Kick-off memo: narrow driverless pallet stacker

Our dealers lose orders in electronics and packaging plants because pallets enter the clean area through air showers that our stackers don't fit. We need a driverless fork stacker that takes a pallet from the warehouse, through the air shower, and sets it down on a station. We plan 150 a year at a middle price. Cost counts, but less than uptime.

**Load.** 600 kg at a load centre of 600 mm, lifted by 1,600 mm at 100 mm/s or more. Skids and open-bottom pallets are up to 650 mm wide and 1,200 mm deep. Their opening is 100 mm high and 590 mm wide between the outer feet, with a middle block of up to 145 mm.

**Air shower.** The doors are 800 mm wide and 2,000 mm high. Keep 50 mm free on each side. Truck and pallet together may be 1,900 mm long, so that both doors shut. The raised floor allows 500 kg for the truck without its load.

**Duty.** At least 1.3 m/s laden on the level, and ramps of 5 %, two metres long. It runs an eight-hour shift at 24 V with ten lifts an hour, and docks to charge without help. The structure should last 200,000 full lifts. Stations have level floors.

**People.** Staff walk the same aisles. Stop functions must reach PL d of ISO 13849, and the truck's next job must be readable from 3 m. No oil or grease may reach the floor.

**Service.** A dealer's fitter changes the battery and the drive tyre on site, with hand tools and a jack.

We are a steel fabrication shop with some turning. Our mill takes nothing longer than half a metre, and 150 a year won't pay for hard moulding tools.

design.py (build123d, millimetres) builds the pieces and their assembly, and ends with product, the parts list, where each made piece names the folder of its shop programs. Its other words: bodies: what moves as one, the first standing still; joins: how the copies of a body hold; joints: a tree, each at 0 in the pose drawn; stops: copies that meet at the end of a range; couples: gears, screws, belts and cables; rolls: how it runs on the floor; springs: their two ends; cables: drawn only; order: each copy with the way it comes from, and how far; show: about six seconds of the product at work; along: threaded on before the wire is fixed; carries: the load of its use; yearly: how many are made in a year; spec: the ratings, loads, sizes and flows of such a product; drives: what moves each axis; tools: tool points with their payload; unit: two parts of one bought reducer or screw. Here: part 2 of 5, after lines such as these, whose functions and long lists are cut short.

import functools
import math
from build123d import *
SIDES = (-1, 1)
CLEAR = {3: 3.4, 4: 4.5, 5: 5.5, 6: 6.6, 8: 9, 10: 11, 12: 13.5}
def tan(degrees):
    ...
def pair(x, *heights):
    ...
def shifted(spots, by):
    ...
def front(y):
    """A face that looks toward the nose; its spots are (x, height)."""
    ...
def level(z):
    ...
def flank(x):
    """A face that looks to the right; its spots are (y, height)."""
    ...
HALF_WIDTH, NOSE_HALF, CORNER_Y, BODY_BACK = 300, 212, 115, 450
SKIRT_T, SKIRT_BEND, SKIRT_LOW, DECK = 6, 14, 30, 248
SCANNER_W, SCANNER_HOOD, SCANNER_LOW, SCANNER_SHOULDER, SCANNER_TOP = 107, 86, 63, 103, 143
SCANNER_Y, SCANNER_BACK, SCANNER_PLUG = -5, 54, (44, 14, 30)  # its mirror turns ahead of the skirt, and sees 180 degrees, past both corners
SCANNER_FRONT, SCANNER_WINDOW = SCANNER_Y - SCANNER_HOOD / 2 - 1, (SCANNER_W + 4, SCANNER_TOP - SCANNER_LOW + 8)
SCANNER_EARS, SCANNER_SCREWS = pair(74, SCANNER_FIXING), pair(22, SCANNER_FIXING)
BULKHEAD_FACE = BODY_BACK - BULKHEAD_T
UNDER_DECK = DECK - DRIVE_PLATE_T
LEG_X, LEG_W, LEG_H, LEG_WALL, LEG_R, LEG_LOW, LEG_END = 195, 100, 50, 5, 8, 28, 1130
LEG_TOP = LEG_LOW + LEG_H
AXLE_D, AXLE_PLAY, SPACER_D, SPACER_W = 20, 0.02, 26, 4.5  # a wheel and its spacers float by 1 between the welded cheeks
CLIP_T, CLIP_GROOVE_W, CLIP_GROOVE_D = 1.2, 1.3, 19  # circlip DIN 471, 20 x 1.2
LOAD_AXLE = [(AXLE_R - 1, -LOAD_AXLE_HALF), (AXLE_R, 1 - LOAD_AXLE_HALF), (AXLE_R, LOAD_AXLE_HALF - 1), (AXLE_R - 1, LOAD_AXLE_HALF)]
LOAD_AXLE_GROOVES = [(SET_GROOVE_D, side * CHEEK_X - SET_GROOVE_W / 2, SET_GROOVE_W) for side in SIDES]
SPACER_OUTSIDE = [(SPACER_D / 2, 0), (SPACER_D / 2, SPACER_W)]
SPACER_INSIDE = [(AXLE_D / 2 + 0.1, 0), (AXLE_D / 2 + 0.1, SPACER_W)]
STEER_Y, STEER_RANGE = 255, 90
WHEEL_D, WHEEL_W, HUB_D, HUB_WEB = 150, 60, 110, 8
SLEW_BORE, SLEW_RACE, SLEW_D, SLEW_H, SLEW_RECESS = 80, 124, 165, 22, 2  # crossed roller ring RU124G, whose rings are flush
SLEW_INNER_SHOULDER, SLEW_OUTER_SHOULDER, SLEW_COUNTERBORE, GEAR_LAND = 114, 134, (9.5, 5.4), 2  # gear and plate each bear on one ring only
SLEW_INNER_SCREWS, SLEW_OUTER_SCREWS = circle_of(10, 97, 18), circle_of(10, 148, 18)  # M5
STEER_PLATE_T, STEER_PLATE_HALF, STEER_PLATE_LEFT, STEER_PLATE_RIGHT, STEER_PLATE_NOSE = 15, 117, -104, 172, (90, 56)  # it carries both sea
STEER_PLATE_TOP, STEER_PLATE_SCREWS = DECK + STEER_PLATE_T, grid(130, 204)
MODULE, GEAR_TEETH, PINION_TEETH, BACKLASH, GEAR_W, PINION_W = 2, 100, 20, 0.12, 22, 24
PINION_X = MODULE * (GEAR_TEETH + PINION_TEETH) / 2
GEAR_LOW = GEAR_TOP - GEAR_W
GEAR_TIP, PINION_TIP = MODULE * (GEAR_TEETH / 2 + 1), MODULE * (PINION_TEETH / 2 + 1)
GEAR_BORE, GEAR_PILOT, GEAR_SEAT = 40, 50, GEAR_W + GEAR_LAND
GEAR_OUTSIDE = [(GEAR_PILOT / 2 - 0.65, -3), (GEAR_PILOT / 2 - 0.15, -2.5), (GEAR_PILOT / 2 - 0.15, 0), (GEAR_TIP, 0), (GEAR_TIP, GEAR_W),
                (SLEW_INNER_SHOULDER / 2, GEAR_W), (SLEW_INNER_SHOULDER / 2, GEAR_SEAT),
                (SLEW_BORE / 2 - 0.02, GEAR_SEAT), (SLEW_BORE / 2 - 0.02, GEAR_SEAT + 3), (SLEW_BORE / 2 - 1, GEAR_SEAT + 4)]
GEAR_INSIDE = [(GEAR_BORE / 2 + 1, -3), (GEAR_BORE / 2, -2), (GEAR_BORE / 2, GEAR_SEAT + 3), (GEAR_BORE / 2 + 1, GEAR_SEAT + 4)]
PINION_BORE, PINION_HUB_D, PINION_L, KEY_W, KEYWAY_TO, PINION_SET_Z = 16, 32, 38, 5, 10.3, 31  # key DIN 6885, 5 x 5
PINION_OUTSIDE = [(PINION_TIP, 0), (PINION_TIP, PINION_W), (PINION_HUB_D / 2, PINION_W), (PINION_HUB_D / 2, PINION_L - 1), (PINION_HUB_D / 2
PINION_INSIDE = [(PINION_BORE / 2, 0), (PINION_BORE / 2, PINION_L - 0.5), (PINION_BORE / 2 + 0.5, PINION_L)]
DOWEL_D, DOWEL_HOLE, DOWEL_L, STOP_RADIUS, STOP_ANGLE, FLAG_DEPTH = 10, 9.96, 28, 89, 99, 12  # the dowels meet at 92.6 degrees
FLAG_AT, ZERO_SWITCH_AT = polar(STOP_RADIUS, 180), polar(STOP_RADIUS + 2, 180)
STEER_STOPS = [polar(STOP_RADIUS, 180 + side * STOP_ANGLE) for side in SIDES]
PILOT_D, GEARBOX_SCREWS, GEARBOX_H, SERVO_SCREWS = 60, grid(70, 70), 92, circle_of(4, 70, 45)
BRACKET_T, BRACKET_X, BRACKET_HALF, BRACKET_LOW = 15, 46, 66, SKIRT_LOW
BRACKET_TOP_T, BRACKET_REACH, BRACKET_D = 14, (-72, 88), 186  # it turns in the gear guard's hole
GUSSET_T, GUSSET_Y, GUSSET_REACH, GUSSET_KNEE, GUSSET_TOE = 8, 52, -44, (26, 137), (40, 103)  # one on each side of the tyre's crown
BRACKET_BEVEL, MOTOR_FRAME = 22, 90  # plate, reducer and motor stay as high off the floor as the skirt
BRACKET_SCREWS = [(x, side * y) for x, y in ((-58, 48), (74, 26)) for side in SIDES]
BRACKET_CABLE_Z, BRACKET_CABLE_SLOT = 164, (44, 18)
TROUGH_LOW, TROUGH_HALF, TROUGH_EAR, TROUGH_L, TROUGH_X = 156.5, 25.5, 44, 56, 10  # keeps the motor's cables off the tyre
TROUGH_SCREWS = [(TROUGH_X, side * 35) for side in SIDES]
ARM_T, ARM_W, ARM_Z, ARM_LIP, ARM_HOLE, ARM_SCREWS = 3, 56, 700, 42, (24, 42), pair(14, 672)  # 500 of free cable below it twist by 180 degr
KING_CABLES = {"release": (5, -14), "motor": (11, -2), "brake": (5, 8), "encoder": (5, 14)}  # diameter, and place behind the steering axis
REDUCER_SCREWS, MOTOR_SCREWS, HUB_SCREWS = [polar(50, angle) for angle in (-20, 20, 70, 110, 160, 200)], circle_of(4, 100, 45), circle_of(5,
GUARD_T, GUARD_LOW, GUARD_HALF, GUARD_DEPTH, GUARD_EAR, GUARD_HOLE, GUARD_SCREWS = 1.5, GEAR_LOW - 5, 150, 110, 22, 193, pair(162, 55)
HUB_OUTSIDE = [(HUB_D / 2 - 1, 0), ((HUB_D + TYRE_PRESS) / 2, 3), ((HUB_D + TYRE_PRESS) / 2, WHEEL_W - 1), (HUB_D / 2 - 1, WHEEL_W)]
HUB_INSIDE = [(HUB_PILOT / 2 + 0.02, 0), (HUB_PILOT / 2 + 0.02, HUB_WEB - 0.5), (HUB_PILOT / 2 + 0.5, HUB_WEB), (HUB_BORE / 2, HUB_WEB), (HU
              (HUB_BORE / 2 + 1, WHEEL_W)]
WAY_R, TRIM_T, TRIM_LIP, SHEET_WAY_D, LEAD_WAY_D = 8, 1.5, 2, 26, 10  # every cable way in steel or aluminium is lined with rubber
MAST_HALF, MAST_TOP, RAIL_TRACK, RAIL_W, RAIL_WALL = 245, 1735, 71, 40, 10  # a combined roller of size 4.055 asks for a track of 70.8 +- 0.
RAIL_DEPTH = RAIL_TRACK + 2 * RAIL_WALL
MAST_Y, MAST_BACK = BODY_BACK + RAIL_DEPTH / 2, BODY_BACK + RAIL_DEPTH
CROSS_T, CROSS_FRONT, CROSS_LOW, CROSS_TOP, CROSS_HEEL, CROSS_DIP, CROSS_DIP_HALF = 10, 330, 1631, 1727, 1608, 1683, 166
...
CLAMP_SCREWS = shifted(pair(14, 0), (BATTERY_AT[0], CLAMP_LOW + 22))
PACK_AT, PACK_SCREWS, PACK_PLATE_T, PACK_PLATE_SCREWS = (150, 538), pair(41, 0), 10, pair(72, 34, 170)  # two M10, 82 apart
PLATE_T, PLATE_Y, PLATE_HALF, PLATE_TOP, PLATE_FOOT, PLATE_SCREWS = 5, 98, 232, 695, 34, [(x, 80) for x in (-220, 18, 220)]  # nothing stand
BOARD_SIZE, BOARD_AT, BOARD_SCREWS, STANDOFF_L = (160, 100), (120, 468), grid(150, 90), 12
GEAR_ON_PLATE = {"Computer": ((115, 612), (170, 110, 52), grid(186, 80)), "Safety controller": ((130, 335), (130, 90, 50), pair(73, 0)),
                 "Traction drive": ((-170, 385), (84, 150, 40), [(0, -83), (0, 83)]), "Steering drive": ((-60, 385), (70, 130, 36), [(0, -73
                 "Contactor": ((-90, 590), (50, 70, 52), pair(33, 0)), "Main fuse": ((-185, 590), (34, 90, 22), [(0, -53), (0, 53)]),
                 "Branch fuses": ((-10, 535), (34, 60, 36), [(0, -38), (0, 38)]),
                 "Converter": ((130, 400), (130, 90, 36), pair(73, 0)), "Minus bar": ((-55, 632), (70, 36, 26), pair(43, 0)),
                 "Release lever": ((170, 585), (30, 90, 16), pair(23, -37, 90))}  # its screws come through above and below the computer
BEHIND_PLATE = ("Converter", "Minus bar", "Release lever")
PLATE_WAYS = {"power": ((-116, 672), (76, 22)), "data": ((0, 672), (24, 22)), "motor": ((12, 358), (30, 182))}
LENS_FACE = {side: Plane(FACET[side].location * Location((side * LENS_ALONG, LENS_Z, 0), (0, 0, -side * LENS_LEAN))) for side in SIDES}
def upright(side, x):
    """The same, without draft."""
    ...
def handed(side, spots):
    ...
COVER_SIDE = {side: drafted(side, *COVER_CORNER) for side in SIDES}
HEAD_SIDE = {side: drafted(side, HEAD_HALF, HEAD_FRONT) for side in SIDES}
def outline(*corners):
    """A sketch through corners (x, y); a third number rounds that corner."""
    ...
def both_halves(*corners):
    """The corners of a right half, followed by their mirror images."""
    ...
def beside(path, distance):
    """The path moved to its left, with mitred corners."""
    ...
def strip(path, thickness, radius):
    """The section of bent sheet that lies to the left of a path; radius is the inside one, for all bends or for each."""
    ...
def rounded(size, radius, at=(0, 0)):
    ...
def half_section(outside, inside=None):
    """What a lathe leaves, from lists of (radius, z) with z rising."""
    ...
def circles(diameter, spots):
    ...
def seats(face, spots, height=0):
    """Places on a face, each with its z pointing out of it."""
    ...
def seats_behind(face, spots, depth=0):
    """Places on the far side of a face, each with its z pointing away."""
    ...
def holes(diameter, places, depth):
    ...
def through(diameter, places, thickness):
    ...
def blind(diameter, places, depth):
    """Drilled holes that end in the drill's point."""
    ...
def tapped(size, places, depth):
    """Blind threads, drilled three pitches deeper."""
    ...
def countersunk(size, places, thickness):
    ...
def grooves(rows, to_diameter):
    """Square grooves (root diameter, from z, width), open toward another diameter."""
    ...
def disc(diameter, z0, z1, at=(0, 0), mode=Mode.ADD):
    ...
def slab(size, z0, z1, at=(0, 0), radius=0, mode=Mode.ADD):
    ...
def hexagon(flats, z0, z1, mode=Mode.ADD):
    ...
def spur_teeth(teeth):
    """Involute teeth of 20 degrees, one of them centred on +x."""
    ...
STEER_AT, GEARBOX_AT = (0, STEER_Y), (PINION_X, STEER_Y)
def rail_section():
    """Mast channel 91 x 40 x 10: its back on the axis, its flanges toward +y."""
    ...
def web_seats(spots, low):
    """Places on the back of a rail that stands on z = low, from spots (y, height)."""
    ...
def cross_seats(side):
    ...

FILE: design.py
def make_left_upright():
    with BuildPart() as rail:
        extrude(rail_section(), MAST_TOP - LEG_TOP)
        through(10, cross_seats(-1), RAIL_WALL)
    return rail.part


def make_right_upright():
    with BuildPart() as rail:
        extrude(rail_section(), MAST_TOP - LEG_TOP)
        through(10, cross_seats(1), RAIL_WALL)
        through(4, web_seats(DUCT_SCREWS, LEG_TOP), RAIL_WALL)
    return rail.part


def make_mast_strap():
    fore, aft, low = MAST_Y - STRAP_W / 2, MAST_Y + STRAP_W / 2, LEG_LOW + LEG_R
    with BuildPart() as strap:
        with BuildSketch():
            add(outline((fore, low, 10), (STRAP_TAIL, low, 5), (STRAP_TAIL, low + 20, 5), (STRAP_TAIL - 100, LEG_TOP),
                        (aft, LEG_TOP, 15), (aft, STRAP_TOP, 15), (fore, STRAP_TOP, 15)))
        extrude(amount=STRAP_T)
    return strap.part


def make_cylinder_seat():
    half, depth = LEG_X - LEG_W / 2, RAIL_DEPTH / 2
    with BuildPart() as seat:
        with BuildSketch():
            add(outline(*both_halves((half, -depth), (half, SEAT_END - depth), (INNER_RIB_X - 10, SEAT_END - depth, 20), (COLLAR_D / 2 + 10, depth, 20))))
            circles(SEAT_BORE, [(0, 0)])
            circles(5, shifted(ENCODER_SCREWS, (ENCODER_AT[0], ENCODER_AT[1] - MAST_Y)))
        extrude(amount=SEAT_T)
    return seat.part


def make_mast_tie():
    with BuildPart() as tie:
        with BuildSketch():
            add(rounded((2 * MAST_HALF - 12, TIE_TOP - TIE_LOW), 8, (0, (TIE_LOW + TIE_TOP) / 2)))
            add(rounded((320, 45), 20, (0, TIE_TOP - 48)), mode=Mode.SUBTRACT)
            for at in TIE_SLOTS:
                add(rounded(TIE_SLOT, WAY_R, at), mode=Mode.SUBTRACT)
            circles(CLEAR[10], pair(BLOCK_SCREW_X, BLOCK_Z))
            circles(CLEAR[8], pair(U_BOLT_R, BLOCK_Z))
            circles(12, LIMIT_SWITCHES[1:])
            circles(6, BACK_SCREWS)
        extrude(amount=TIE_T)
    return tie.part


# ---------------------------------------------------------------- Top of the mast

SHELF_SEATS = seats(level(CROSS_DIP), SHELF_SCREWS)
CROSS_SCREW_SEATS = [place for side in SIDES for place in seats(upright(side, CROSS_HALF), handed(side, CROSS_SCREWS))]


def make_crossmember():
    half = CROSS_HALF
    path = [(-half, MAST_BACK), (-half, CROSS_FRONT), (half, CROSS_FRONT), (half, MAST_BACK)]
    with BuildPart() as band:
        extrude(level(CROSS_HEEL) * strip(path, CROSS_T, 1.6 * CROSS_T), CROSS_TOP - CROSS_HEEL)
        extrude(flank(0) * outline((CROSS_FRONT, CROSS_HEEL), (BODY_BACK, CROSS_HEEL), (CROSS_FRONT + 40, CROSS_LOW), (CROSS_FRONT, CROSS_LOW)), half, both=True,
                mode=Mode.SUBTRACT)
        extrude(front(CROSS_FRONT) * outline(*both_halves((CROSS_DIP_HALF, CROSS_DIP, 4), (CROSS_DIP_HALF, CROSS_TOP))), -CROSS_T, mode=Mode.SUBTRACT)
        through(CLEAR[10], seats(flank(half), CROSS_BOLTS) + seats_behind(flank(-half), CROSS_BOLTS), CROSS_T)
        countersunk(10, CROSS_SCREW_SEATS, CROSS_T)
        through(LIFTING_EYE_D, seats(flank(half), [LIFTING_EYE_AT]), 2 * half)
        through(8, seats(front(CROSS_FRONT), [CROSS_ANTENNA]), CROSS_T)
        tapped(5, SHELF_SEATS, SHELF_THREAD)
    return band.part


def make_mast_shim():
    with BuildPart() as shim:
        with BuildSketch():
            add(rounded(SHIM_SIZE, 3, (MAST_Y, CROSS_BOLT_Z)))
            circles(CLEAR[10], CROSS_HOLES)
        extrude(amount=SHIM_T)
    return shim.part


def make_cable_duct():
    outer, nose = MAST_HALF + DUCT_T, BODY_BACK - DUCT_DEPTH
    path = [(outer - DUCT_W, BODY_BACK - 0.5), (outer - DUCT_W, nose), (outer, nose), (outer, BODY_BACK + 24)]
    with BuildPart() as duct:
        extrude(level(DUCT_LOW) * strip(path, DUCT_T, DUCT_T), DUCT_TOP - DUCT_LOW)
        through(CLEAR[4], seats(flank(outer), DUCT_SCREWS), DUCT_T)
    return duct.part


def head_body(wall, low, back):
    """The head's outside, or with a wall the room in it; every face opens toward the back by the draft."""
    def section(y):
        grown = (y - HEAD_FRONT) * tan(COVER_DRAFT) - wall
        half = beside([(HEAD_HALF, low), (HEAD_HALF, HEAD_EAVE), (HEAD_CROWN_HALF, HEAD_TOP), (0, HEAD_TOP)], -grown)
        return front(y) * outline(*both_halves(*half[:3]))

    face = beside([(0, HEAD_FRONT), (HEAD_FACE_HALF, HEAD_FRONT), (2 * HEAD_HALF - HEAD_FACE_HALF, HEAD_FRONT + 2 * HEAD_FACET)], wall)
    with BuildPart() as head:
        loft([section(HEAD_FRONT - 10), section(back)], ruled=True)
        extrude(level(low) * outline(*both_halves(*face[1:], (face[2][0], back))), HEAD_TOP + 20 - low, mode=Mode.INTERSECT)
        fillet([edge for edge in head.edges() if edge.center().Z > low + 1 and edge.center().Y < back - 1], HEAD_EDGE - wall)
    return head.part


HEAD_SEATS = [place for side in SIDES for place in seats(HEAD_SIDE[side], handed(side, HEAD_SCREWS))]


def make_head_shell():
    with BuildPart() as shell:
        add(head_body(0, HEAD_LOW, HEAD_BACK))
        add(head_body(HEAD_WALL, HEAD_LOW - 5, HEAD_BACK + 5), mode=Mode.SUBTRACT)
        extrude(front(HEAD_FRONT) * rounded(SLOT_SIZE, 8, (0, SLOT_Z)), 2 * HEAD_WALL, both=True, mode=Mode.SUBTRACT)
        disc(LIDAR_HOLE, HEAD_TOP - 10, HEAD_TOP + 10, (0, LIDAR_Y), Mode.SUBTRACT)
        through(CLEAR[5], HEAD_SEATS, HEAD_WALL)
    return shell.part


def make_head_shelf():
    back = HEAD_BACK - 1
    wall = beside([(HEAD_HALF, CROSS_DIP), (HEAD_HALF, HEAD_EAVE), (HEAD_CROWN_HALF, HEAD_TOP), (0, HEAD_TOP)], HEAD_HALF - SHELF_HALF - 6)
    with BuildPart() as shelf:
        extrude(flank(0) * strip([(SHELF_FRONT, CROSS_DIP), (back, CROSS_DIP), (back, HEAD_TOP)], SHELF_T, SHELF_T), SHELF_HALF, both=True)
        extrude(front(back) * outline(*both_halves((SHELF_HALF, CROSS_DIP), (SHELF_HALF, HEAD_EAVE + 3, 5), (*wall[2], 5))), back - SHELF_FRONT, mode=Mode.INTERSECT)
        through(CLEAR[5], seats(level(SHELF_TOP), SHELF_SCREWS), SHELF_T)
        through(4, seats(level(SHELF_TOP), POST_SCREWS), SHELF_T)
        through(8.5, seats_behind(front(back), [HEAD_ANTENNA]), SHELF_T)
        through(SHEET_WAY_D, seats(level(SHELF_TOP), [HEAD_WAY]), SHELF_T)
    return shelf.part


HEAD_TAB_Y, HEAD_TAB_L = sum(y for y, _ in HEAD_SCREWS) / 2, 130
HEAD_TAB_HOLES = [(y - HEAD_TAB_Y, z - SHELF_TOP) for y, z in HEAD_SCREWS]


def make_head_tab():
    with BuildPart() as tab:
        extrude(flank(0) * strip([(0, 30), (0, 0), (26, 0)], SHELF_T, SHELF_T), HEAD_TAB_L / 2, both=True)
        through(4, seats(front(0), HEAD_TAB_HOLES), SHELF_T)
    return tab.part


def make_sensor_post():
    with BuildPart() as post:
        extrude(flank(0) * strip([(POST_Y, POST_TOP), (POST_Y, SHELF_TOP), (POST_Y + 40, SHELF_TOP)], POST_T, POST_T), POST_HALF, both=True)
        through(CLEAR[4], seats(level(SHELF_TOP + POST_T), POST_SCREWS), POST_T)
        through(CLEAR[4], seats(front(POST_Y), LIDAR_SCREWS), POST_T)
        countersunk(3, seats_behind(front(POST_Y), CAMERA_SCREWS, POST_T), POST_T)
        through(SHEET_WAY_D, seats(front(POST_Y), [POST_WAY]), POST_T)
    return post.part


# ---------------------------------------------------------------- Steered drive

STEER_PLATE_THREADS = {5: SLEW_OUTER_SCREWS, 6: shifted(GEARBOX_SCREWS, (PINION_X, 0))}


def make_steering_plate():
    """It is bolted on the deck, with the slewing bearing under it and the gearbox on top."""
    shoulder, nose = STEER_PLATE_NOSE
    half = [(STEER_PLATE_LEFT, STEER_PLATE_HALF, 12), (shoulder, STEER_PLATE_HALF, 20), (STEER_PLATE_RIGHT, nose, 12)]
    with BuildPart() as plate:
        with BuildSketch():
            add(outline(*[(x, -y, r) for x, y, r in half], *reversed(half)))
            circles(SLEW_OUTER_SHOULDER, [(0, 0)])
            circles(PILOT_D, [(PINION_X, 0)])
            circles(CLEAR[10], STEER_PLATE_SCREWS)
            circles(DOWEL_HOLE, STEER_STOPS)
            circles(12, [ZERO_SWITCH_AT])
            for size, spots in STEER_PLATE_THREADS.items():
                circles(size, spots)
        extrude(amount=STEER_PLATE_T)
        disc(SLEW_D, 0, SLEW_RECESS, mode=Mode.SUBTRACT)
    return plate.part


def make_ring_gear():
    with BuildPart() as gear:
        extrude(spur_teeth(GEAR_TEETH), GEAR_W)
        disc(GEAR_BORE + 4, 0, GEAR_W, mode=Mode.SUBTRACT)
        revolve(half_section([corner for corner in GEAR_OUTSIDE if corner[0] < GEAR_TIP], GEAR_INSIDE), Axis.Z)
        through(5, seats(level(GEAR_SEAT), SLEW_INNER_SCREWS), GEAR_SEAT)
        through(8, seats(level(GEAR_W), BRACKET_SCREWS), GEAR_W)
        through(DOWEL_HOLE, seats(level(GEAR_W), [FLAG_AT]), GEAR_W)
    return gear.part


PINION_SET_SEAT = seats(flank(PINION_HUB_D / 2), [(0, PINION_SET_Z)])


def make_pinion():
    with BuildPart() as pinion:
        revolve(half_section(PINION_OUTSIDE, PINION_INSIDE), Axis.Z)
        extrude(spur_teeth(PINION_TEETH), PINION_L, mode=Mode.INTERSECT)
        slab((KEYWAY_TO, KEY_W), 0, PINION_L, (KEYWAY_TO / 2, 0), mode=Mode.SUBTRACT)
        holes(5, PINION_SET_SEAT, PINION_HUB_D / 2 - PINION_BORE / 2)
    return pinion.part


AXLE_AT, UNDER_BRACKET = (0, WHEEL_D / 2), GEAR_LOW - BRACKET_TOP_T
MOTOR_PLATE_THREADS = shifted(REDUCER_SCREWS + MOTOR_SCREWS, AXLE_AT)


def make_bracket_top():
    with BuildPart() as top:
        with BuildSketch():
            add(outline(*[(x, side * BRACKET_HALF) for side in SIDES for x in BRACKET_REACH[::-side]]))
            Circle(BRACKET_D / 2, mode=Mode.INTERSECT)
            circles(GEAR_PILOT, [(0, 0)])
            circles(CLEAR[8], BRACKET_SCREWS)
            circles(5, TROUGH_SCREWS)
        extrude(amount=BRACKET_TOP_T)
    return top.part


def make_bracket_gusset():
    with BuildPart() as gusset:
        extrude(outline((BRACKET_X, UNDER_BRACKET), (GUSSET_REACH, UNDER_BRACKET), (GUSSET_REACH, UNDER_BRACKET - GUSSET_T), (*GUSSET_KNEE, 20), GUSSET_TOE,
                        (BRACKET_X, GUSSET_TOE[1])), GUSSET_T)
    return gusset.part


def make_motor_plate():
    with BuildPart() as plate:
        with BuildSketch():
            add(outline(*both_halves((BRACKET_HALF - BRACKET_BEVEL, BRACKET_LOW, 10), (BRACKET_HALF, BRACKET_LOW + BRACKET_BEVEL, 10), (BRACKET_HALF, UNDER_BRACKET))))
            add(rounded(BRACKET_CABLE_SLOT, WAY_R, (0, BRACKET_CABLE_Z)), mode=Mode.SUBTRACT)
            circles(PILOT_D, [AXLE_AT])
            circles(6, MOTOR_PLATE_THREADS)
        extrude(amount=BRACKET_T)
    return plate.part


def make_cable_trough():
    half = [(TROUGH_HALF, TROUGH_LOW), (TROUGH_HALF, UNDER_BRACKET - GUARD_T), (TROUGH_EAR, UNDER_BRACKET - GUARD_T)]
    with BuildPart() as trough:
        extrude(flank(TROUGH_X) * strip(both_halves(*half)[3:] + half, GUARD_T, GUARD_T), TROUGH_L / 2, both=True)
        through(CLEAR[5], seats(level(UNDER_BRACKET), TROUGH_SCREWS), GUARD_T)
    return trough.part


def make_cable_arm():
    path = [(BULKHEAD_FACE, ARM_Z - ARM_LIP), (BULKHEAD_FACE, ARM_Z + ARM_T), (STEER_Y - ARM_W / 2, ARM_Z + ARM_T)]
    with BuildPart() as arm:
        extrude(flank(0) * strip(path, ARM_T, ARM_T), ARM_W / 2, both=True)
        fillet(arm.faces().sort_by(Axis.Y)[0].edges().filter_by(Axis.Z), 12)
        slab(ARM_HOLE, ARM_Z, ARM_Z + ARM_T, STEER_AT, WAY_R, Mode.SUBTRACT)
        through(CLEAR[6], seats(front(BULKHEAD_FACE - ARM_T), ARM_SCREWS), ARM_T)
    return arm.part


def make_gear_guard():
    """Half of the tray that keeps fingers out of the steering gears, and their grease off the floor."""
    ear, relief = GUARD_HALF + GUARD_EAR, 4 * GUARD_T
    half = [(GUARD_HALF, GUARD_LOW), (GUARD_HALF, UNDER_DECK - GUARD_T), (ear, UNDER_DECK - GUARD_T)]
    with BuildPart() as guard:
        extrude(front(SEAM) * strip(both_halves(*half)[3:] + half, GUARD_T, GUARD_T), SEAM + relief - GUARD_DEPTH)
        extrude(flank(0) * strip([(SEAM, GUARD_LOW), (GUARD_DEPTH, GUARD_LOW), (GUARD_DEPTH, UNDER_DECK - SEAM)], GUARD_T, GUARD_T), GUARD_HALF - relief, both=True)
        disc(GUARD_HOLE, GUARD_LOW, GUARD_LOW + GUARD_T, mode=Mode.SUBTRACT)
        through(CLEAR[6], seats(level(UNDER_DECK), GUARD_SCREWS), GUARD_T)
    return guard.part


def make_wheel_hub():
    with BuildPart() as hub:
        revolve(half_section(HUB_OUTSIDE, HUB_INSIDE), Axis.Z)
        through(CLEAR[8], seats(level(HUB_WEB), HUB_SCREWS), HUB_WEB)
    return hub.part


def make_load_axle():
    with BuildPart() as axle:
        revolve(half_section(LOAD_AXLE), Axis.Z)
        grooves(LOAD_AXLE_GROOVES, AXLE_D + 1)
    return axle.part


def make_spacer():
    with BuildPart() as spacer:
        revolve(half_section(SPACER_OUTSIDE, SPACER_INSIDE), Axis.Z)
    return spacer.part


def make_scanner_bracket():
    half, ear = SCANNER_WINDOW[0] / 2, SCANNER_EARS[1][0] + 11
    path = [(-ear, SKIRT_T), (-half, SKIRT_T), (-half, SCANNER_BACK), (half, SCANNER_BACK), (half, SKIRT_T), (ear, SKIRT_T)]
    with BuildPart() as bracket:
        extrude(level(SCANNER_LOW) * strip(path, SHELF_T, SHELF_T), SCANNER_SHOULDER - SCANNER_LOW)
        through(4, seats(front(SKIRT_T), SCANNER_EARS), SHELF_T)
        through(CLEAR[5], seats(front(SCANNER_BACK), SCANNER_SCREWS), SHELF_T)
    return bracket.part


# ---------------------------------------------------------------- Lift cylinder

PORT_SEAT = seats_behind(flank(-PORT_FLAT), [(0, PORT_Z)])

def make_cylinder_foot():
    with BuildPart() as foot:
        revolve(half_section(FOOT), Axis.Z)
        blind(OIL_WAY, seats(level(FOOT_H + LAP), [(0, 0)]), FOOT_H + LAP - PORT_Z + OIL_WAY)
        slab((COLLAR_D, COLLAR_D), PORT_Z - PORT_FLAT_W / 2, PORT_Z + PORT_FLAT_W / 2, (-PORT_FLAT - COLLAR_D / 2, 0), mode=Mode.SUBTRACT)
        holes(PORT_D, PORT_SEAT, PORT_DEPTH)
        blind(PORT_CORE, PORT_SEAT, PORT_CORE_DEPTH)
    return foot.part


def make_barrel():
    with BuildPart() as barrel:
        revolve(half_section([(BARREL_D / 2, 0), (BARREL_D / 2, BARREL_L)], BARREL_INSIDE), Axis.Z)
    return barrel.part


BREATHER_SEAT = seats_behind(flank(-COLLAR_D / 2), [(0, BREATHER_Z)])


def make_barrel_collar():
    with BuildPart() as collar:
        revolve(half_section(COLLAR_OUTSIDE, COLLAR_INSIDE), Axis.Z)
        grooves([COLLAR_RELIEF], BORE_D)
        through(5, BREATHER_SEAT, (COLLAR_D - COLLAR_BORE) / 2)
    return collar.part


def make_gland():
    with BuildPart() as gland:
        revolve(half_section(GLAND_OUTSIDE, GLAND_INSIDE), Axis.Z)
        grooves([GLAND_RELIEF], GLAND_THREAD + 1)
        grooves([WIPER_GROOVE], ROD_D - 1)
        blind(4, seats(level(GLAND_L), SPANNER_HOLES), SPANNER_DEPTH)
    return gland.part


def make_piston():
    with BuildPart() as piston:
        revolve(half_section(PISTON_OUTSIDE, PISTON_INSIDE), Axis.Z)
        grooves([SEAL_GROOVE], BORE_D)
    return piston.part


ROD_EYE_SEAT = seats_behind(front(ROD_TIP_D / 2), [(0, ROD_L + BALL_SEAT_H + ROD_SCREW_Z)])


def make_piston_rod():
    with BuildPart() as rod:
        revolve(half_section(ROD), Axis.Z)
        tapped(12, seats_behind(level(0), [(0, 0)]), ROD_THREAD)
        through(ROD_EYE_D, ROD_EYE_SEAT, ROD_TIP_D)
    return rod.part


BLOCK_FACE, SPRING_AT = front(-RAIL_DEPTH / 2), (PULLEY_X + SPRING_ASIDE, -STRAND_Y)


def make_anchor_block():
    with BuildPart() as block:
        with BuildSketch():
            add(outline(*both_halves((BLOCK_HALF, -RAIL_DEPTH / 2), (BLOCK_HALF, BLOCK_DEPTH - RAIL_DEPTH / 2, 4))))
            circles(BARREL_D, [(0, 0)])
            circles(ANCHOR_HOLE, pair(CHAIN_X, -STRAND_Y))
            circles(6, [SPRING_AT])
        extrude(amount=BLOCK_T)
        through(CLEAR[8], seats(BLOCK_FACE, pair(U_BOLT_R, BLOCK_T / 2)), BLOCK_DEPTH)
        through(10, seats(BLOCK_FACE, pair(BLOCK_SCREW_X, BLOCK_T / 2)), BLOCK_DEPTH)
    return block.part


# ---------------------------------------------------------------- Inner mast and carriage: two MIG weldments

def stub_seats(side):
    """The rollers stand forward of the inner rail's middle, which holds it off the bulkhead."""
    return web_seats([(MAST_Y - side * RUNNING_GAP, z) for z in INNER_ROLLERS], INNER_LOW)


def make_right_inner_upright():
    with BuildPart() as rail:
        extrude(rail_section(), INNER_TOP - INNER_LOW)
        through(STUB_D, stub_seats(1), RAIL_WALL)
    return rail.part


def make_left_inner_upright():
    with BuildPart() as rail:
        add(mirror(make_right_inner_upright(), Plane.YZ, mode=Mode.PRIVATE))
    return rail.part


def make_lower_tie():
    with BuildPart() as tie:
        slab((2 * (INNER_HALF - RAIL_W), LOWER_TIE_H), 0, LOWER_TIE_T)
    return tie.part


KEEPER_HOLES = [(PULLEY_X, y) for y, _ in KEEPER_SCREWS]


def make_top_tie():
    with BuildPart() as tie:
        with BuildSketch():
            RectangleRounded(2 * INNER_HALF, RAIL_DEPTH - 6, 3)
            circles(CLEAR[12], CROSSHEAD_SCREWS)  # oversize: the crosshead is tightened where the rod puts it
            circles(CLEAR[5], KEEPER_HOLES)
        extrude(amount=TOP_TIE_T)
    return tie.part


CROSSHEAD_H, CROSSHEAD_AXLE, CROSSHEAD_THREAD = INNER_TOP - CROSSHEAD_LOW, SHEAVE_Z - CROSSHEAD_LOW, 18
ROD_SCREW_SEAT, AXLE_SET_SEAT = seats_behind(front(CROSSHEAD_DEPTH / 2), [(0, ROD_SCREW_Z), (0, CROSSHEAD_AXLE)])


def make_crosshead():
    with BuildPart() as head:
        slab((CROSSHEAD_W, CROSSHEAD_DEPTH), 0, CROSSHEAD_H)
        blind(SOCKET_D, seats_behind(level(0), [(0, 0)]), SOCKET_DEPTH)
        through(AXLE_D, seats(flank(CROSSHEAD_W / 2), [(0, CROSSHEAD_AXLE)]), CROSSHEAD_W)
        holes(6, [ROD_SCREW_SEAT], CROSSHEAD_DEPTH / 2 - 5)
        holes(8, [AXLE_SET_SEAT], CROSSHEAD_DEPTH / 2 - 5)
        tapped(10, seats(level(CROSSHEAD_H), CROSSHEAD_SCREWS), CROSSHEAD_THREAD)
    return head.part


def make_chain_axle():
    with BuildPart() as axle:
        revolve(half_section(CHAIN_AXLE), Axis.Z)
        grooves(CHAIN_AXLE_GROOVES, AXLE_D + 1)
    return axle.part


def make_chain_wheel():
    with BuildPart() as wheel:
        revolve(half_section(SHEAVE_OUTSIDE, SHEAVE_INSIDE), Axis.Z)
        grooves(SHEAVE_GROOVES, SHEAVE_FLANGE + 1)
        fillet([edge for edge in wheel.edges().filter_by(GeomType.CIRCLE) if math.isclose(edge.radius, SHEAVE_TREAD / 2)], TREAD_CORNER)
    return wheel.part


def make_cable_pulley():
    with BuildPart() as pulley:
        revolve(half_section(PULLEY_OUTSIDE, PULLEY_INSIDE), Axis.Z)
        grooves(PULLEY_GROOVES, PULLEY_D + 2)
    return pulley.part


KEEPER_TOP = INNER_TOP - SHEAVE_Z
KEEPER_SEATS = seats_behind(front(KEEPER_TOP), shifted(KEEPER_SCREWS, (0, KEEPER_T / 2)))


def make_cable_keeper():
    with BuildPart() as keeper:
        with BuildSketch():
            add(outline(*both_halves((KEEPER_HALF, KEEPER_HORN, 3), (KEEPER_HALF, KEEPER_TOP))))
            circles(2 * KEEPER_R, [(0, 0)])
        extrude(amount=KEEPER_T)
        tapped(5, KEEPER_SEATS, KEEPER_THREAD)
    return keeper.part


def make_cable_spring():
    return ring(SPRING_D - 2 * SPRING_WIRE, SPRING_D, SPRING_L)


def make_carriage_plate():
    """Lowered, it rests on the legs, which keeps the forks off the load wheels however the chains stretch."""
    low, notch, rest = FORK_TOP - FORK_H, LEG_TOP + 5, LEG_X + LEG_W / 2 - LEG_R
    inner, outer = LEG_X - LEG_W / 2 - 6, MAST_HALF + STRAP_T + 5
    with BuildPart() as plate:
        with BuildSketch():
            add(outline(*both_halves((inner, low), (inner, LEG_TOP, 8), (rest, LEG_TOP), (rest + LEG_R, notch, 8), (outer, notch, 8), (outer, low), (CARRIAGE_HALF, low),
                                     (CARRIAGE_HALF, RIB_TOP + 20, 30), (SIDE_PLATE_X + 30, CARRIAGE_TOP, 25))))
            add(rounded((190, 130), 30, (0, 320)), mode=Mode.SUBTRACT)
            circles(18, [PALLET_SENSOR_AT])
            circles(LEAD_WAY_D, pair(LEAD_X, CONDUIT_Z))
        extrude(amount=CARRIAGE_T)
    return plate.part


CARRIAGE_STUBS = [(INNER_Y, z) for z in CARRIAGE_ROLLERS]


def make_roller_plate():
    with BuildPart() as plate:
        with BuildSketch():
            add(outline((SIDE_PLATE_FRONT, SIDE_PLATE_LOW, 20), (CARRIAGE_FACE, SIDE_PLATE_LOW), (CARRIAGE_FACE, SIDE_PLATE_TOP), (SIDE_PLATE_FRONT, SIDE_PLATE_TOP, 20)))
            circles(STUB_D, CARRIAGE_STUBS)
        extrude(amount=SIDE_PLATE_T)
    return plate.part


def make_heel_rib():
    low, nose = FORK_TOP - FORK_H, CARRIAGE_FACE - RIB_DEPTH
    with BuildPart() as rib:
        extrude(outline((CARRIAGE_FACE, low), (CARRIAGE_FACE, RIB_TOP), (CARRIAGE_FACE - RIB_T, RIB_TOP, 5), (nose, FORK_TOP + 20, 30), (nose, low, 25)), RIB_T)
    return rib.part


def make_inner_rib():
    low, nose = FORK_TOP - FORK_H, CARRIAGE_FACE - INNER_RIB_DEPTH
    with BuildPart() as rib:
        with BuildSketch():
            add(outline((CARRIAGE_FACE, low), (CARRIAGE_FACE, LUG_LOW), (nose, LUG_LOW), (nose, low, 15)))
            circles(LEAD_WAY_D, [INNER_RIB_WAY])
        extrude(amount=RIB_T)
    return rib.part


LUG_HOLES = {ANCHOR_HOLE: [(CHAIN_X, MAST_Y + STRAND_Y)], CABLE_GLAND: [(PULLEY_X, MAST_Y + STRAND_Y)], 5: [WIRE_AT]}


def make_anchor_lug():
    to = SIDE_PLATE_X - SIDE_PLATE_T
    with BuildPart() as lug:
        with BuildSketch():
            add(outline((LUG_FROM, LUG_FRONT, 10), (to, LUG_FRONT), (to, CARRIAGE_FACE), (LUG_FROM, CARRIAGE_FACE)))
            for diameter, spots in LUG_HOLES.items():
                circles(diameter, spots)
        extrude(amount=LUG_T)
    return lug.part


FORK_FLAT, FORK_NECK = FORK_W / 2 - FORK_T - FORK_BEND, FORK_L - FORK_NOSE
NOSE_SLOPE = (FORK_W - FORK_TIP_W) / 2 / (FORK_NOSE - NOSE_LEAD)


def make_fork():
    half, neck, bevel = FORK_W / 2, FORK_NECK, FORK_T - TIP_LAND
    shoulder = FORK_L - (FORK_FLAT - FORK_TIP_W / 2) / NOSE_SLOPE
    with BuildPart() as fork:
        extrude(front(0) * strip([(half, -FORK_H), (half, 0), (-half, 0), (-half, -FORK_H)], FORK_T, FORK_BEND), -neck)
        extrude(level(-FORK_T) * outline(*both_halves((FORK_FLAT, neck), (FORK_FLAT, shoulder, 30), (FORK_TIP_W / 2, FORK_L, 20))), FORK_T)
        extrude(flank(0) * outline((FORK_L, -bevel), (FORK_L, 0), (FORK_L - bevel / tan(TIP_BEVEL), 0)), half, both=True, mode=Mode.SUBTRACT)
        extrude(flank(0) * outline((FORK_L - FORK_TAPER, -FORK_H), (neck, -FORK_H), (neck, -FORK_T - NOSE_H)), half, both=True, mode=Mode.SUBTRACT)
    return fork.part


NOSE_FACE = FORK_L - 8
TIP_SEAT = seats_behind(front(NOSE_FACE), [(0, -FORK_T - NOSE_H / 2)])


def make_fork_nose():
    """Butt-welded to both flanges, it carries them on to the tip, and guides a pallet over the whole width."""
    path = both_halves((FORK_W / 2, FORK_NECK), (FORK_W / 2, FORK_NECK + NOSE_LEAD), (FORK_TIP_W / 2 + (FORK_L - NOSE_FACE) * NOSE_SLOPE, NOSE_FACE))
    with BuildPart() as nose:
        extrude(level(-FORK_T) * strip(path, FORK_T, FORK_BEND), -NOSE_H)
        through(18, TIP_SEAT, FORK_T)
    return nose.part


def make_heel_doubler():
    """Takes the pull off the fork's inner top corner. It is welded all round to the flange, and with it through to the carriage plate."""
    half, end, bevel = DOUBLER_H / 2, DOUBLER_END / 2, DOUBLER_T - DOUBLER_LAND
    with BuildPart() as doubler:
        extrude(outline(*both_halves((half, 0), (half, DOUBLER_FLAT, 100), (end, DOUBLER_L, 5))), DOUBLER_T)
        extrude(flank(0) * outline((DOUBLER_L, DOUBLER_LAND), (DOUBLER_L, DOUBLER_T), (DOUBLER_L - bevel / tan(DOUBLER_BEVEL), DOUBLER_T)), half, both=True, mode=Mode.SUBTRACT)
    return doubler.part


def make_fork_conduit():
    with BuildPart() as conduit:
        with BuildSketch():
            RectangleRounded(CONDUIT, CONDUIT, CONDUIT_R)
            RectangleRounded(CONDUIT - 2 * CONDUIT_WALL, CONDUIT - 2 * CONDUIT_WALL, CONDUIT_R - CONDUIT_WALL, mode=Mode.SUBTRACT)
        extrude(amount=CONDUIT_TO - CONDUIT_FROM)
    return conduit.part


# ---------------------------------------------------------------- Under the cover

def make_battery_tray():
    """Open to the left, where the battery slides out once the side frame is off."""
    half_x, half_y = (size / 2 + TRAY_T + 1 for size in BATTERY_SIZE[:2])
    relief = 4 * TRAY_T
    with BuildPart() as tray:
        extrude(front(0) * strip([(relief - half_x, 0), (half_x, 0), (half_x, TRAY_LIP)], TRAY_T, TRAY_T), half_y - relief, both=True)
        extrude(flank(0) * strip([(-half_y, TRAY_LIP), (-half_y, 0), (half_y, 0), (half_y, TRAY_LIP)], TRAY_T, TRAY_T), half_x - relief, both=True)
        through(CLEAR[6], seats(level(TRAY_T), TRAY_SCREWS), TRAY_T)
    return tray.part


PLATE_BACK = PLATE_Y + PLATE_T


def make_battery_clamp():
    top = CLAMP_LOW + CLAMP_LIP
    path = [(PLATE_BACK, top), (PLATE_BACK, CLAMP_LOW), (BULKHEAD_FACE, CLAMP_LOW), (BULKHEAD_FACE, top)]
    with BuildPart() as clamp:
        extrude(flank(BATTERY_AT[0]) * strip(path, CLAMP_T, CLAMP_T), CLAMP_W / 2, both=True)
        through(CLEAR[6], seats(front(BULKHEAD_FACE - CLAMP_T), CLAMP_SCREWS), CLAMP_T)
        through(CLINCH[6][0], seats(front(PLATE_BACK), CLAMP_SCREWS), CLAMP_T)
    return clamp.part


def make_pack_plate():
    with BuildPart() as plate:
        with BuildSketch():
            add(rounded((176, 206), 12, (0, 83)))
            add(rounded((100, 100), 20, (0, 102)), mode=Mode.SUBTRACT)
            circles(CLEAR[8], PACK_PLATE_SCREWS)
        extrude(amount=PACK_PLATE_T)
        countersunk(10, seats_behind(level(0), PACK_SCREWS), PACK_PLATE_T)
    return plate.part


PLATE_FACE = front(PLATE_Y)
UNIT_SCREWS, REAR_SCREWS = ([spot for name, (at, _, spots) in GEAR_ON_PLATE.items() for spot in shifted(spots, at) if (name in BEHIND_PLATE) == rear] for rear in (False, True))
BOARD_SPOTS = shifted(BOARD_SCREWS, BOARD_AT)


def make_electrical_plate():
    foot = PLATE_Y - PLATE_FOOT
    with BuildPart() as plate:
        extrude(flank(0) * strip([(foot, DECK), (PLATE_BACK, DECK), (PLATE_BACK, PLATE_TOP)], PLATE_T, 1.5 * PLATE_T), PLATE_HALF, both=True)
        fillet(plate.faces().sort_by(Axis.Z)[-1].edges().filter_by(Axis.Y), 10)
        chamfer(plate.faces().sort_by(Axis.Y)[0].edges().filter_by(Axis.Z), 6)
        for at, size in PLATE_WAYS.values():
            extrude(PLATE_FACE * rounded(size, WAY_R, at), -PLATE_T, mode=Mode.SUBTRACT)
        through(CLEAR[6], seats(level(DECK + PLATE_T), PLATE_SCREWS) + seats(PLATE_FACE, CLAMP_SCREWS), PLATE_T)
        through(4, seats(PLATE_FACE, UNIT_SCREWS + REAR_SCREWS), PLATE_T)
        through(3, seats(PLATE_FACE, BOARD_SPOTS), PLATE_T)
    return plate.part


def make_control_board():
    with BuildPart() as board:
        with BuildSketch():
            Rectangle(*BOARD_SIZE)
            circles(3.2, BOARD_SCREWS)
        extrude(amount=BOARD_T)
    return board.part


# ---------------------------------------------------------------- Cover, lid, stop panel and lamps

def cover_plan(z, forward, crease_r, corner_r, wall):
    (crease_x, crease_y), (corner_x, corner_y), back = COVER_CREASE, COVER_CORNER, BODY_BACK + 70
    side = [(crease_x, crease_y - forward), *[(corner_x + (y - corner_y) * tan(COVER_DRAFT), y) for y in (corner_y - forward, back)]]
    with BuildSketch(level(z - wall / 4)) as plan:  # the band's slope keeps its wall
        with BuildLine():
            ThreePointArc((-crease_x, crease_y - forward), (0, COVER_NOSE - forward), side[0])
            Polyline(*both_halves(*side))
        make_face()
        fillet(plan.vertices().filter_by_position(Axis.Y, 0, crease_y + 1), crease_r)
        fillet(plan.vertices().filter_by_position(Axis.Y, corner_y - 10, corner_y + 1), corner_r)
        if wall:
            offset(amount=-wall, kind=Kind.INTERSECTION)
    return plan.sketch


def cover_body(wall):
    """The cover's outside, or with a wall the room in it, both running on past its rims."""
    def scoop_section(height):
        wider = height * tan(SCOOP_FLARE) + wall / 2
        return SCOOP.offset(height - wall) * outline(*both_halves((SCOOP_HALF[0] + wider, -20), (SCOOP_HALF[1] + wider, SCOOP_L)))

    with BuildPart() as body:
        loft([cover_plan(*row, wall) for row in COVER_ROWS], ruled=True)
        split(bisect_by=COVER_ROOF.offset(-wall), keep=Keep.BOTTOM)
        fillet(body.faces().sort_by(Axis.Z)[-1].edges().sort_by(Axis.Y)[:-1], SHOULDER_R - wall)
        loft([scoop_section(0), scoop_section(50)], mode=Mode.SUBTRACT)
        fillet([edge for edge in body.edges(Select.NEW) if edge.center().Z > COVER_TOP - SHOULDER_R], 7 - wall)
    return body.part


COVER_SEATS = [place * Rot(0, 0, 90) for side in SIDES for place in seats(COVER_SIDE[side], handed(side, COVER_SCREWS))]
DOOR_SEATS = [place for side in SIDES for place in seats(COVER_SIDE[side], handed(side, DOOR_SCREWS))]
LENS_SEATS = [place for side in SIDES for place in seats(LENS_FACE[side], LENS_SCREWS)]
LAMP_WAYS = [place for side in SIDES for place in seats(LENS_FACE[side], [LAMP_WAY])]
PANEL_WINDOW_AT = (0, PANEL_FACE.origin.Z)


def make_cover():
    notch_x, notch_y, notch_w = COVER_NOTCH
    with BuildPart() as cover:
        add(cover_body(0))
        split(bisect_by=front(COVER_BACK), keep=Keep.TOP)
        split(bisect_by=level(COVER_LOW), keep=Keep.TOP)
        add(cover_body(COVER_WALL), mode=Mode.SUBTRACT)
        extrude(front(0) * rounded(PANEL_WINDOW, 8, PANEL_WINDOW_AT), -60, mode=Mode.SUBTRACT)
        slab(HATCH_SIZE, COVER_TOP - 10, COVER_TOP + 20, HATCH_AT, 30, Mode.SUBTRACT)  # service hatch under the lid
        slab((notch_w, 2 * (BODY_BACK - notch_y)), COVER_TOP - 10, COVER_TOP + 20, (notch_x, BODY_BACK), 8, Mode.SUBTRACT)
        extrude(flank(0) * rounded(DOOR_WAY, 30, DOOR_AT), 2 * HALF_WIDTH, both=True, mode=Mode.SUBTRACT)
        through(COVER_HOLE, COVER_SEATS + DOOR_SEATS, COVER_WALL)
        through(CLEAR[4], seats(PANEL_FACE, PANEL_SCREWS) + seats(COVER_ROOF, LID_SCREWS), COVER_WALL)
        through(CLEAR[3], LENS_SEATS, COVER_WALL)
        through(LAMP_WAY_D, LAMP_WAYS, COVER_WALL)
    return cover.part


def make_side_door():
    with BuildPart() as door:
        with BuildSketch():
            add(rounded(DOOR_SIZE, 20, DOOR_AT))
            circles(CLEAR[5], DOOR_SCREWS)
        extrude(amount=COVER_WALL)
    return door.part


def make_lid():
    with BuildPart() as lid:
        with BuildSketch():
            add(outline(*both_halves(*LID)))
            circles(CLEAR[4], LID_SCREWS)
        extrude(amount=LID_T)
    return lid.part


def make_stop_panel():
    half_w, half_h = PANEL_SIZE[0] / 2, PANEL_SIZE[1] / 2
    with BuildPart() as panel:
        with BuildSketch() as sketch:
            with BuildLine():
                for side in SIDES:
                    ThreePointArc((side * half_w, -half_h), (side * (half_w + PANEL_BOW), 0), (side * half_w, half_h))
                    Line((-half_w, side * half_h), (half_w, side * half_h))
            make_face()
            fillet(sketch.vertices(), 10)
            circles(BUTTON_D, BUTTONS)
            circles(CLEAR[4], PANEL_SCREWS)
        extrude(amount=PANEL_T)
    return panel.part


def make_panel_gasket():
    with BuildPart() as gasket:
        with BuildSketch():
            add(rounded([size - 2 for size in PANEL_SIZE], 10))
            add(rounded(PANEL_WINDOW, 8), mode=Mode.SUBTRACT)
            circles(CLEAR[4], PANEL_SCREWS)
        extrude(amount=GASKET_T)
    return gasket.part


LENS_POCKET = (LENS_SIZE[0] - 2 * LENS_WALL, LAMP_BOARD[1] + 6)


def make_light_lens():
    with BuildPart() as lens:
        extrude(rounded(LENS_SIZE, 9), LENS_T)
        slab(LENS_POCKET, 0, LENS_ROOM, radius=4, mode=Mode.SUBTRACT)
        through(3, seats(level(LENS_T), LENS_SCREWS), LENS_T)
    return lens.part


def make_lamp_board():
    with BuildPart() as board:
        slab(LAMP_BOARD, 0, BOARD_T)
    return board.part


# ---------------------------------------------------------------- Screen housing

HOOD_BENDS = [HOOD_BEND, HOOD_BEND, HOOD_ARCH, HOOD_BEND, HOOD_BEND]
HOOD_SEATS = [place for side in SIDES for place in seats(upright(side, HOOD_HALF), handed(side, HOOD_SCREWS))]
SIDE_STOPS = [place for side in SIDES for place in seats(upright(side, HOOD_HALF), handed(side, [SIDE_STOP_AT]))]
MARKER_FACE = {side: Plane(upright(side, HOOD_HALF).location * Pos(side * MARKER_AT[0], MARKER_AT[1])) for side in SIDES}


def hood_outline(inset, low):
    """The housing as seen from the front, less an inset, from a height up."""
    path = beside(both_halves((HOOD_HALF, low), *HOOD_PATH[1:]), inset)
    return outline(path[0], *[(*corner, max(r + HOOD_T - inset, 3)) for corner, r in zip(path[1:], HOOD_BENDS)], path[-1])


def make_hood():
    with BuildPart() as hood:
        extrude(front(BULKHEAD_FACE) * strip(both_halves(*HOOD_PATH), HOOD_T, HOOD_BENDS), BULKHEAD_FACE - HOOD_FRONT - HOOD_T)
        through(CLEAR[4], HOOD_SEATS + [place for side in SIDES for place in seats(MARKER_FACE[side], MARKER_SCREWS)], HOOD_T)
        through(10, [face.location for face in MARKER_FACE.values()], HOOD_T)
        through(BUTTON_D, SIDE_STOPS, HOOD_T)
    return hood.part


def make_hood_front():
    with BuildPart() as frame:
        with BuildSketch():
            add(hood_outline(0, HOOD_LOW))
            add(outline(*both_halves((HOOD_OPENING, HOOD_LOW), (HOOD_OPENING, HOOD_BROW, 2))), mode=Mode.SUBTRACT)
        extrude(amount=HOOD_T)
    return frame.part


def make_hood_rail():
    with BuildPart() as rail:
        with BuildSketch():
            add(rounded(RAIL_SIZE, 3, (0, RAIL_Z)))
            add(rounded(RAIL_NOTCH, 3, (0, RAIL_Z - RAIL_SIZE[1] / 2)), mode=Mode.SUBTRACT)
            circles(4, SCREEN_SCREWS)
        extrude(amount=RAIL_T)
    return rail.part


def make_hood_back():
    half, face = HOOD_HALF - HOOD_T, front(BULKHEAD_FACE - BACK_T)
    path = [(half, BULKHEAD_FACE - BACK_FLANGE), (half, BULKHEAD_FACE), (-half, BULKHEAD_FACE), (-half, BULKHEAD_FACE - BACK_FLANGE)]
    with BuildPart() as back:
        extrude(face * hood_outline(HOOD_T + 2 * BACK_T + 2, BACK_LOW), -BACK_T)
        extrude(level(HOOD_SCREWS[0][1] - 20) * strip(path, BACK_T, BACK_T), HOOD_SCREWS[1][1] - HOOD_SCREWS[0][1] + 40)
        extrude(face * rounded((290, 180), 15, (0, 1000)), -BACK_T, mode=Mode.SUBTRACT)
        extrude(face * rounded(BACK_WAY_SIZE, WAY_R, BACK_WAY), -BACK_T, mode=Mode.SUBTRACT)
        through(CLEAR[6], seats(face, BACK_SCREWS), BACK_T)
        through(CLEAR[5], seats(face, FLOOR_SCREWS), BACK_T)
        through(CLINCH[4][0], [place * Pos(0, 0, -HOOD_T) for place in HOOD_SEATS], BACK_T)
    return back.part


FLOOR_END = BULKHEAD_FACE - BACK_T
FLOOR_NUT_SEATS = seats(front(FLOOR_END - HOOD_T), FLOOR_SCREWS)

def make_screen_panel():
    path = [(HOOD_FRONT, HOOD_BROW - SEAM), (HOOD_FRONT, SCREEN_LOW), (FLOOR_END, SCREEN_LOW), (FLOOR_END, SCREEN_LOW + BACK_FLANGE)]
    with BuildPart() as panel:
        extrude(flank(0) * strip(path, HOOD_T, HOOD_T), HOOD_OPENING - SEAM, both=True)
        through(CLINCH[4][0], FLOOR_NUT_SEATS, HOOD_T)
        extrude(front(HOOD_FRONT) * rounded([size + 2 for size in LCD], 3, (0, SCREEN_Z)), -HOOD_T, mode=Mode.SUBTRACT)
        through(CLEAR[5], seats(front(HOOD_FRONT), SCREEN_SCREWS), HOOD_T)
    return panel.part


SCREEN_BACK = front(HOOD_FRONT + SCREEN_DEPTH)


def make_screen_bracket():
    foot, back, half = HOOD_FRONT + HOOD_T, HOOD_FRONT + SCREEN_DEPTH, LCD[1] / 2 + 3
    path = [(y, SCREEN_Z + z) for y, z in ((foot, half + 24), (foot, half), (back, half), (back, -half), (foot, -half), (foot, -half - 24))]
    with BuildPart() as bracket:
        extrude(flank(0) * strip(path, BACK_T, BACK_T), 65, both=True)
        through(CLEAR[4], seats_behind(SCREEN_BACK, shifted(VESA, (0, SCREEN_Z)), BACK_T), BACK_T)
    return bracket.part


# ---------------------------------------------------------------- Standard parts

CAP_HEAD = {3: (5.5, 2.5), 4: (7, 3), 5: (8.5, 4), 6: (10, 5), 8: (13, 6), 10: (16, 8), 12: (18, 10)}  # head, key
BUTTON_HEAD = {3: (5.7, 1.65, 2), 4: (7.6, 2.2, 2.5), 5: (9.5, 2.75, 3), 6: (10.5, 3.3, 4), 10: (17.5, 5.5, 6)}  # head, height, key
FLATS = {4: 7, 8: 13, 10: 16, 12: 18, 18: 24}


@functools.cache
def cap_screw(size, length):
    head, key = CAP_HEAD[size]
    with BuildPart() as screw:
        disc(size, -length, 0)
        disc(head, 0, size)
        hexagon(key, 0.45 * size, size, Mode.SUBTRACT)
    return screw.part


@functools.cache
def button_screw(size, length):
    head, height, key = BUTTON_HEAD[size]
    with BuildPart() as screw:
        revolve(half_section([(size / 2, -length), (size / 2, 0), (head / 2, 0), (head / 2, 0.15 * height), (0.42 * head, 0.55 * height), (0.22 * head, height)]), Axis.Z)
        hexagon(key * 0.95, 0.4 * height, height, Mode.SUBTRACT)
    return screw.part


@functools.cache
def flat_screw(size, length):
    with BuildPart() as screw:
        revolve(half_section([(size / 2, -length), (size / 2, -0.62 * size), (1.12 * size, 0)]), Axis.Z)
        hexagon(0.6 * size, -0.44 * size, 0, Mode.SUBTRACT)
    return screw.part


@functools.cache
def hex_bolt(size, length):
    with BuildPart() as bolt:
        disc(size, -length, 0)
        hexagon(FLATS[size], 0, 0.64 * size)
    return bolt.part


@functools.cache
def set_screw(size, length):
    with BuildPart() as screw:
        disc(size, -length, 0)
        hexagon(size / 2, -0.39 * length, 0, Mode.SUBTRACT)
    return screw.part


@functools.cache
def nut(size, height):
    with BuildPart() as part:
        hexagon(FLATS[size], 0, height)
        disc(size, 0, height, mode=Mode.SUBTRACT)
    return part.part


@functools.cache
def ring(bore, outside, width):
    """A bearing ring, seal, tyre or ring nut that stands on z = 0."""
    with BuildPart() as part:
        disc(outside, 0, width)
        disc(bore, 0, width, mode=Mode.SUBTRACT)
    return part.part


def inner_ring(bearing):
    return ring(bearing[0], bearing[3], bearing[2])


def outer_ring(bearing):
    return ring(bearing[3] + 0.5, bearing[1], bearing[2])


@functools.cache
def make_dowel():
    with BuildPart() as dowel:
        disc(DOWEL_D, 0, DOWEL_L)
        chamfer(dowel.edges().filter_by(GeomType.CIRCLE), 1)
    return dowel.part


@functools.cache
def make_circlip():
    with BuildPart() as clip:
        with BuildSketch():
            Circle(12.1)
            add(rounded((10, 6), 2, (0, 11)))
            circles(CLIP_GROOVE_D, [(0, 0)])
            circles(2, pair(3, 11.8))
            with Locations((0, 11)):
                Rectangle(1.5, 8, mode=Mode.SUBTRACT)
        extrude(amount=CLIP_T)
    return clip.part


def make_breather():
    with BuildPart() as breather:
        disc(5, -5, 0)
        hexagon(8, 0, 5)
        disc(2.5, -5, 5, mode=Mode.SUBTRACT)
    return breather.part


@functools.cache
def grommet(hole, thickness):
    """For a plate that stands on z = 0."""
    with BuildPart() as part:
        disc(hole + 2 * TRIM_LIP, -TRIM_T, thickness + TRIM_T)
        grooves([(hole, 0, thickness)], hole + 3 * TRIM_LIP)
        disc(hole - 2 * TRIM_T, -TRIM_T, thickness + TRIM_T, mode=Mode.SUBTRACT)
    return part.part


def make_cable_clamp():
    """For the cable arm, which stands on z = 0; the slot keeps it from turning with the cables."""
    with BuildPart() as clamp:
        slab(ARM_HOLE, 0, ARM_T, radius=WAY_R)
        for z in (-2 * TRIM_T, ARM_T):
            slab([side + 2 * TRIM_LIP for side in ARM_HOLE], z, z + 2 * TRIM_T, radius=WAY_R + TRIM_LIP)
        for diameter, y in KING_CABLES.values():
            disc(diameter, -2 * TRIM_T, ARM_T + 2 * TRIM_T, (0, y), Mode.SUBTRACT)
    return clamp.part


THUMB_L = 12


@functools.cache
def make_thumb_screw():
    with BuildPart() as screw:
        disc(4, -THUMB_L, 0)
        disc(16, 0, 3.5)
        chamfer(screw.edges().sort_by(Axis.Z)[-1], 0.5)
    return screw.part


def make_ball_washer():
    with BuildPart() as washer:
        add(ring(BALL_BORES[0], BALL_SEAT_D, BALL_SEAT_H))
        with Locations((0, 0, BALL_CENTRE)):
            Sphere(BALL_SEAT_R, mode=Mode.INTERSECT)
    return washer.part


def make_ball_seat():
    with BuildPart() as seat:
        add(ring(BALL_BORES[1], BALL_SEAT_D, BALL_SEAT_H))
        disc(BALL_SEAT_D, 0, 3, mode=Mode.SUBTRACT)
        with Locations((0, 0, BALL_CENTRE)):
            Sphere(BALL_SEAT_R, mode=Mode.SUBTRACT)
    return seat.part


def spring_eye(z0, z1, eye, x=0):
    """A flat tongue with a hole for a spring's hook."""
    extrude(level(z0) * Pos(x, 0) * (rounded((12, 2), 0.5) & rounded([SPRING_D - 2 * SPRING_WIRE] * 2, 3.9)), z1 - z0)
    through(3, seats(front(-1), [(x, eye)]), 2)


def make_spring_post():
    with BuildPart() as post:
        disc(6, -10, 0)
        hexagon(10, 0, 3)
        spring_eye(3, POST_EYE + 4, POST_EYE)
    return post.part


def make_cable_grip():
    with BuildPart() as grip:
        disc(9, 0, 14)
        slab((SPRING_ASIDE + 4, 2), 0, 8, (SPRING_ASIDE / 2 + 2, 0))
        spring_eye(-GRIP_EYE - 4, 0, -GRIP_EYE, SPRING_ASIDE)
        disc(FORK_CABLE_D, 0, 14, mode=Mode.SUBTRACT)
    return grip.part


def make_rod_wiper():
    groove_d, _, width = WIPER_GROOVE
    with BuildPart() as wiper:
        revolve(half_section([(groove_d / 2, 0), (groove_d / 2, width - 0.4), (WIPER_MOUTH / 2 - 0.3, width - 0.4), (WIPER_MOUTH / 2 - 0.3, width + 1), (ROD_D / 2 + 0.6, width + 3)],
                             [(ROD_D / 2 + 0.8, 0), (ROD_D / 2 + 0.8, width - 1), (ROD_D / 2 - 0.3, width + 3)]), Axis.Z)
    return wiper.part


def make_conduit_bush():
    """For a tube that ends at z = 0; its ribs grip the bore."""
    with BuildPart() as bush:
        slab((CONDUIT - 1, CONDUIT - 1), 0, TRIM_T, radius=CONDUIT_R)
        slab([CONDUIT - 2 * CONDUIT_WALL + 0.1] * 2, -8, 0, radius=CONDUIT_R - CONDUIT_WALL)
        disc(6, -8, TRIM_T, mode=Mode.SUBTRACT)
    return bush.part


def edge_trim(size, thickness):
    """The same as a grommet, round a slot."""
    with BuildPart() as trim:
        slab(size, 0, thickness, radius=WAY_R)
        for z in (-TRIM_T, thickness):
            slab([side + 2 * TRIM_LIP for side in size], z, z + TRIM_T, radius=WAY_R + TRIM_LIP)
        slab([side - 2 * TRIM_T for side in size], -TRIM_T, thickness + TRIM_T, radius=WAY_R - TRIM_T, mode=Mode.SUBTRACT)
    return trim.part


@functools.cache
def make_cable_gland():
    with BuildPart() as gland:
        disc(CABLE_GLAND, -8, 7)
        hexagon(15, 0, 3.5)
        revolve(half_section([(8.3, 5.5), (8.3, 17), (6, 22)]), Axis.Z)
        disc(FORK_CABLE_D, -8, 22, mode=Mode.SUBTRACT)
    return gland.part


@functools.cache
def clinch_nut(size):
    shank, body, height = CLINCH[size]
    with BuildPart() as part:
        disc(shank, -0.9, 0)
        disc(body, 0, height)
        disc(size, -0.9, height, mode=Mode.SUBTRACT)
    return part.part


BONDED_NUT_H = 4.5


@functools.cache
def make_bonded_nut():
    with BuildPart() as part:
        disc(20, 0, 1)
        hexagon(FLATS[4], 1, BONDED_NUT_H)
        disc(4, 0, BONDED_NUT_H, mode=Mode.SUBTRACT)
    return part.part


def make_battery_pad():
    with BuildPart() as pad:
        slab((CLAMP_W, BATTERY_SIZE[1] - 30), -PAD_T, 0)
    return pad.part


def make_key():
    with BuildPart() as key:
        slab((KEY_W, KEY_W - 0.02), 0, 30, (PINION_BORE / 2 - 0.5, 0))
    return key.part
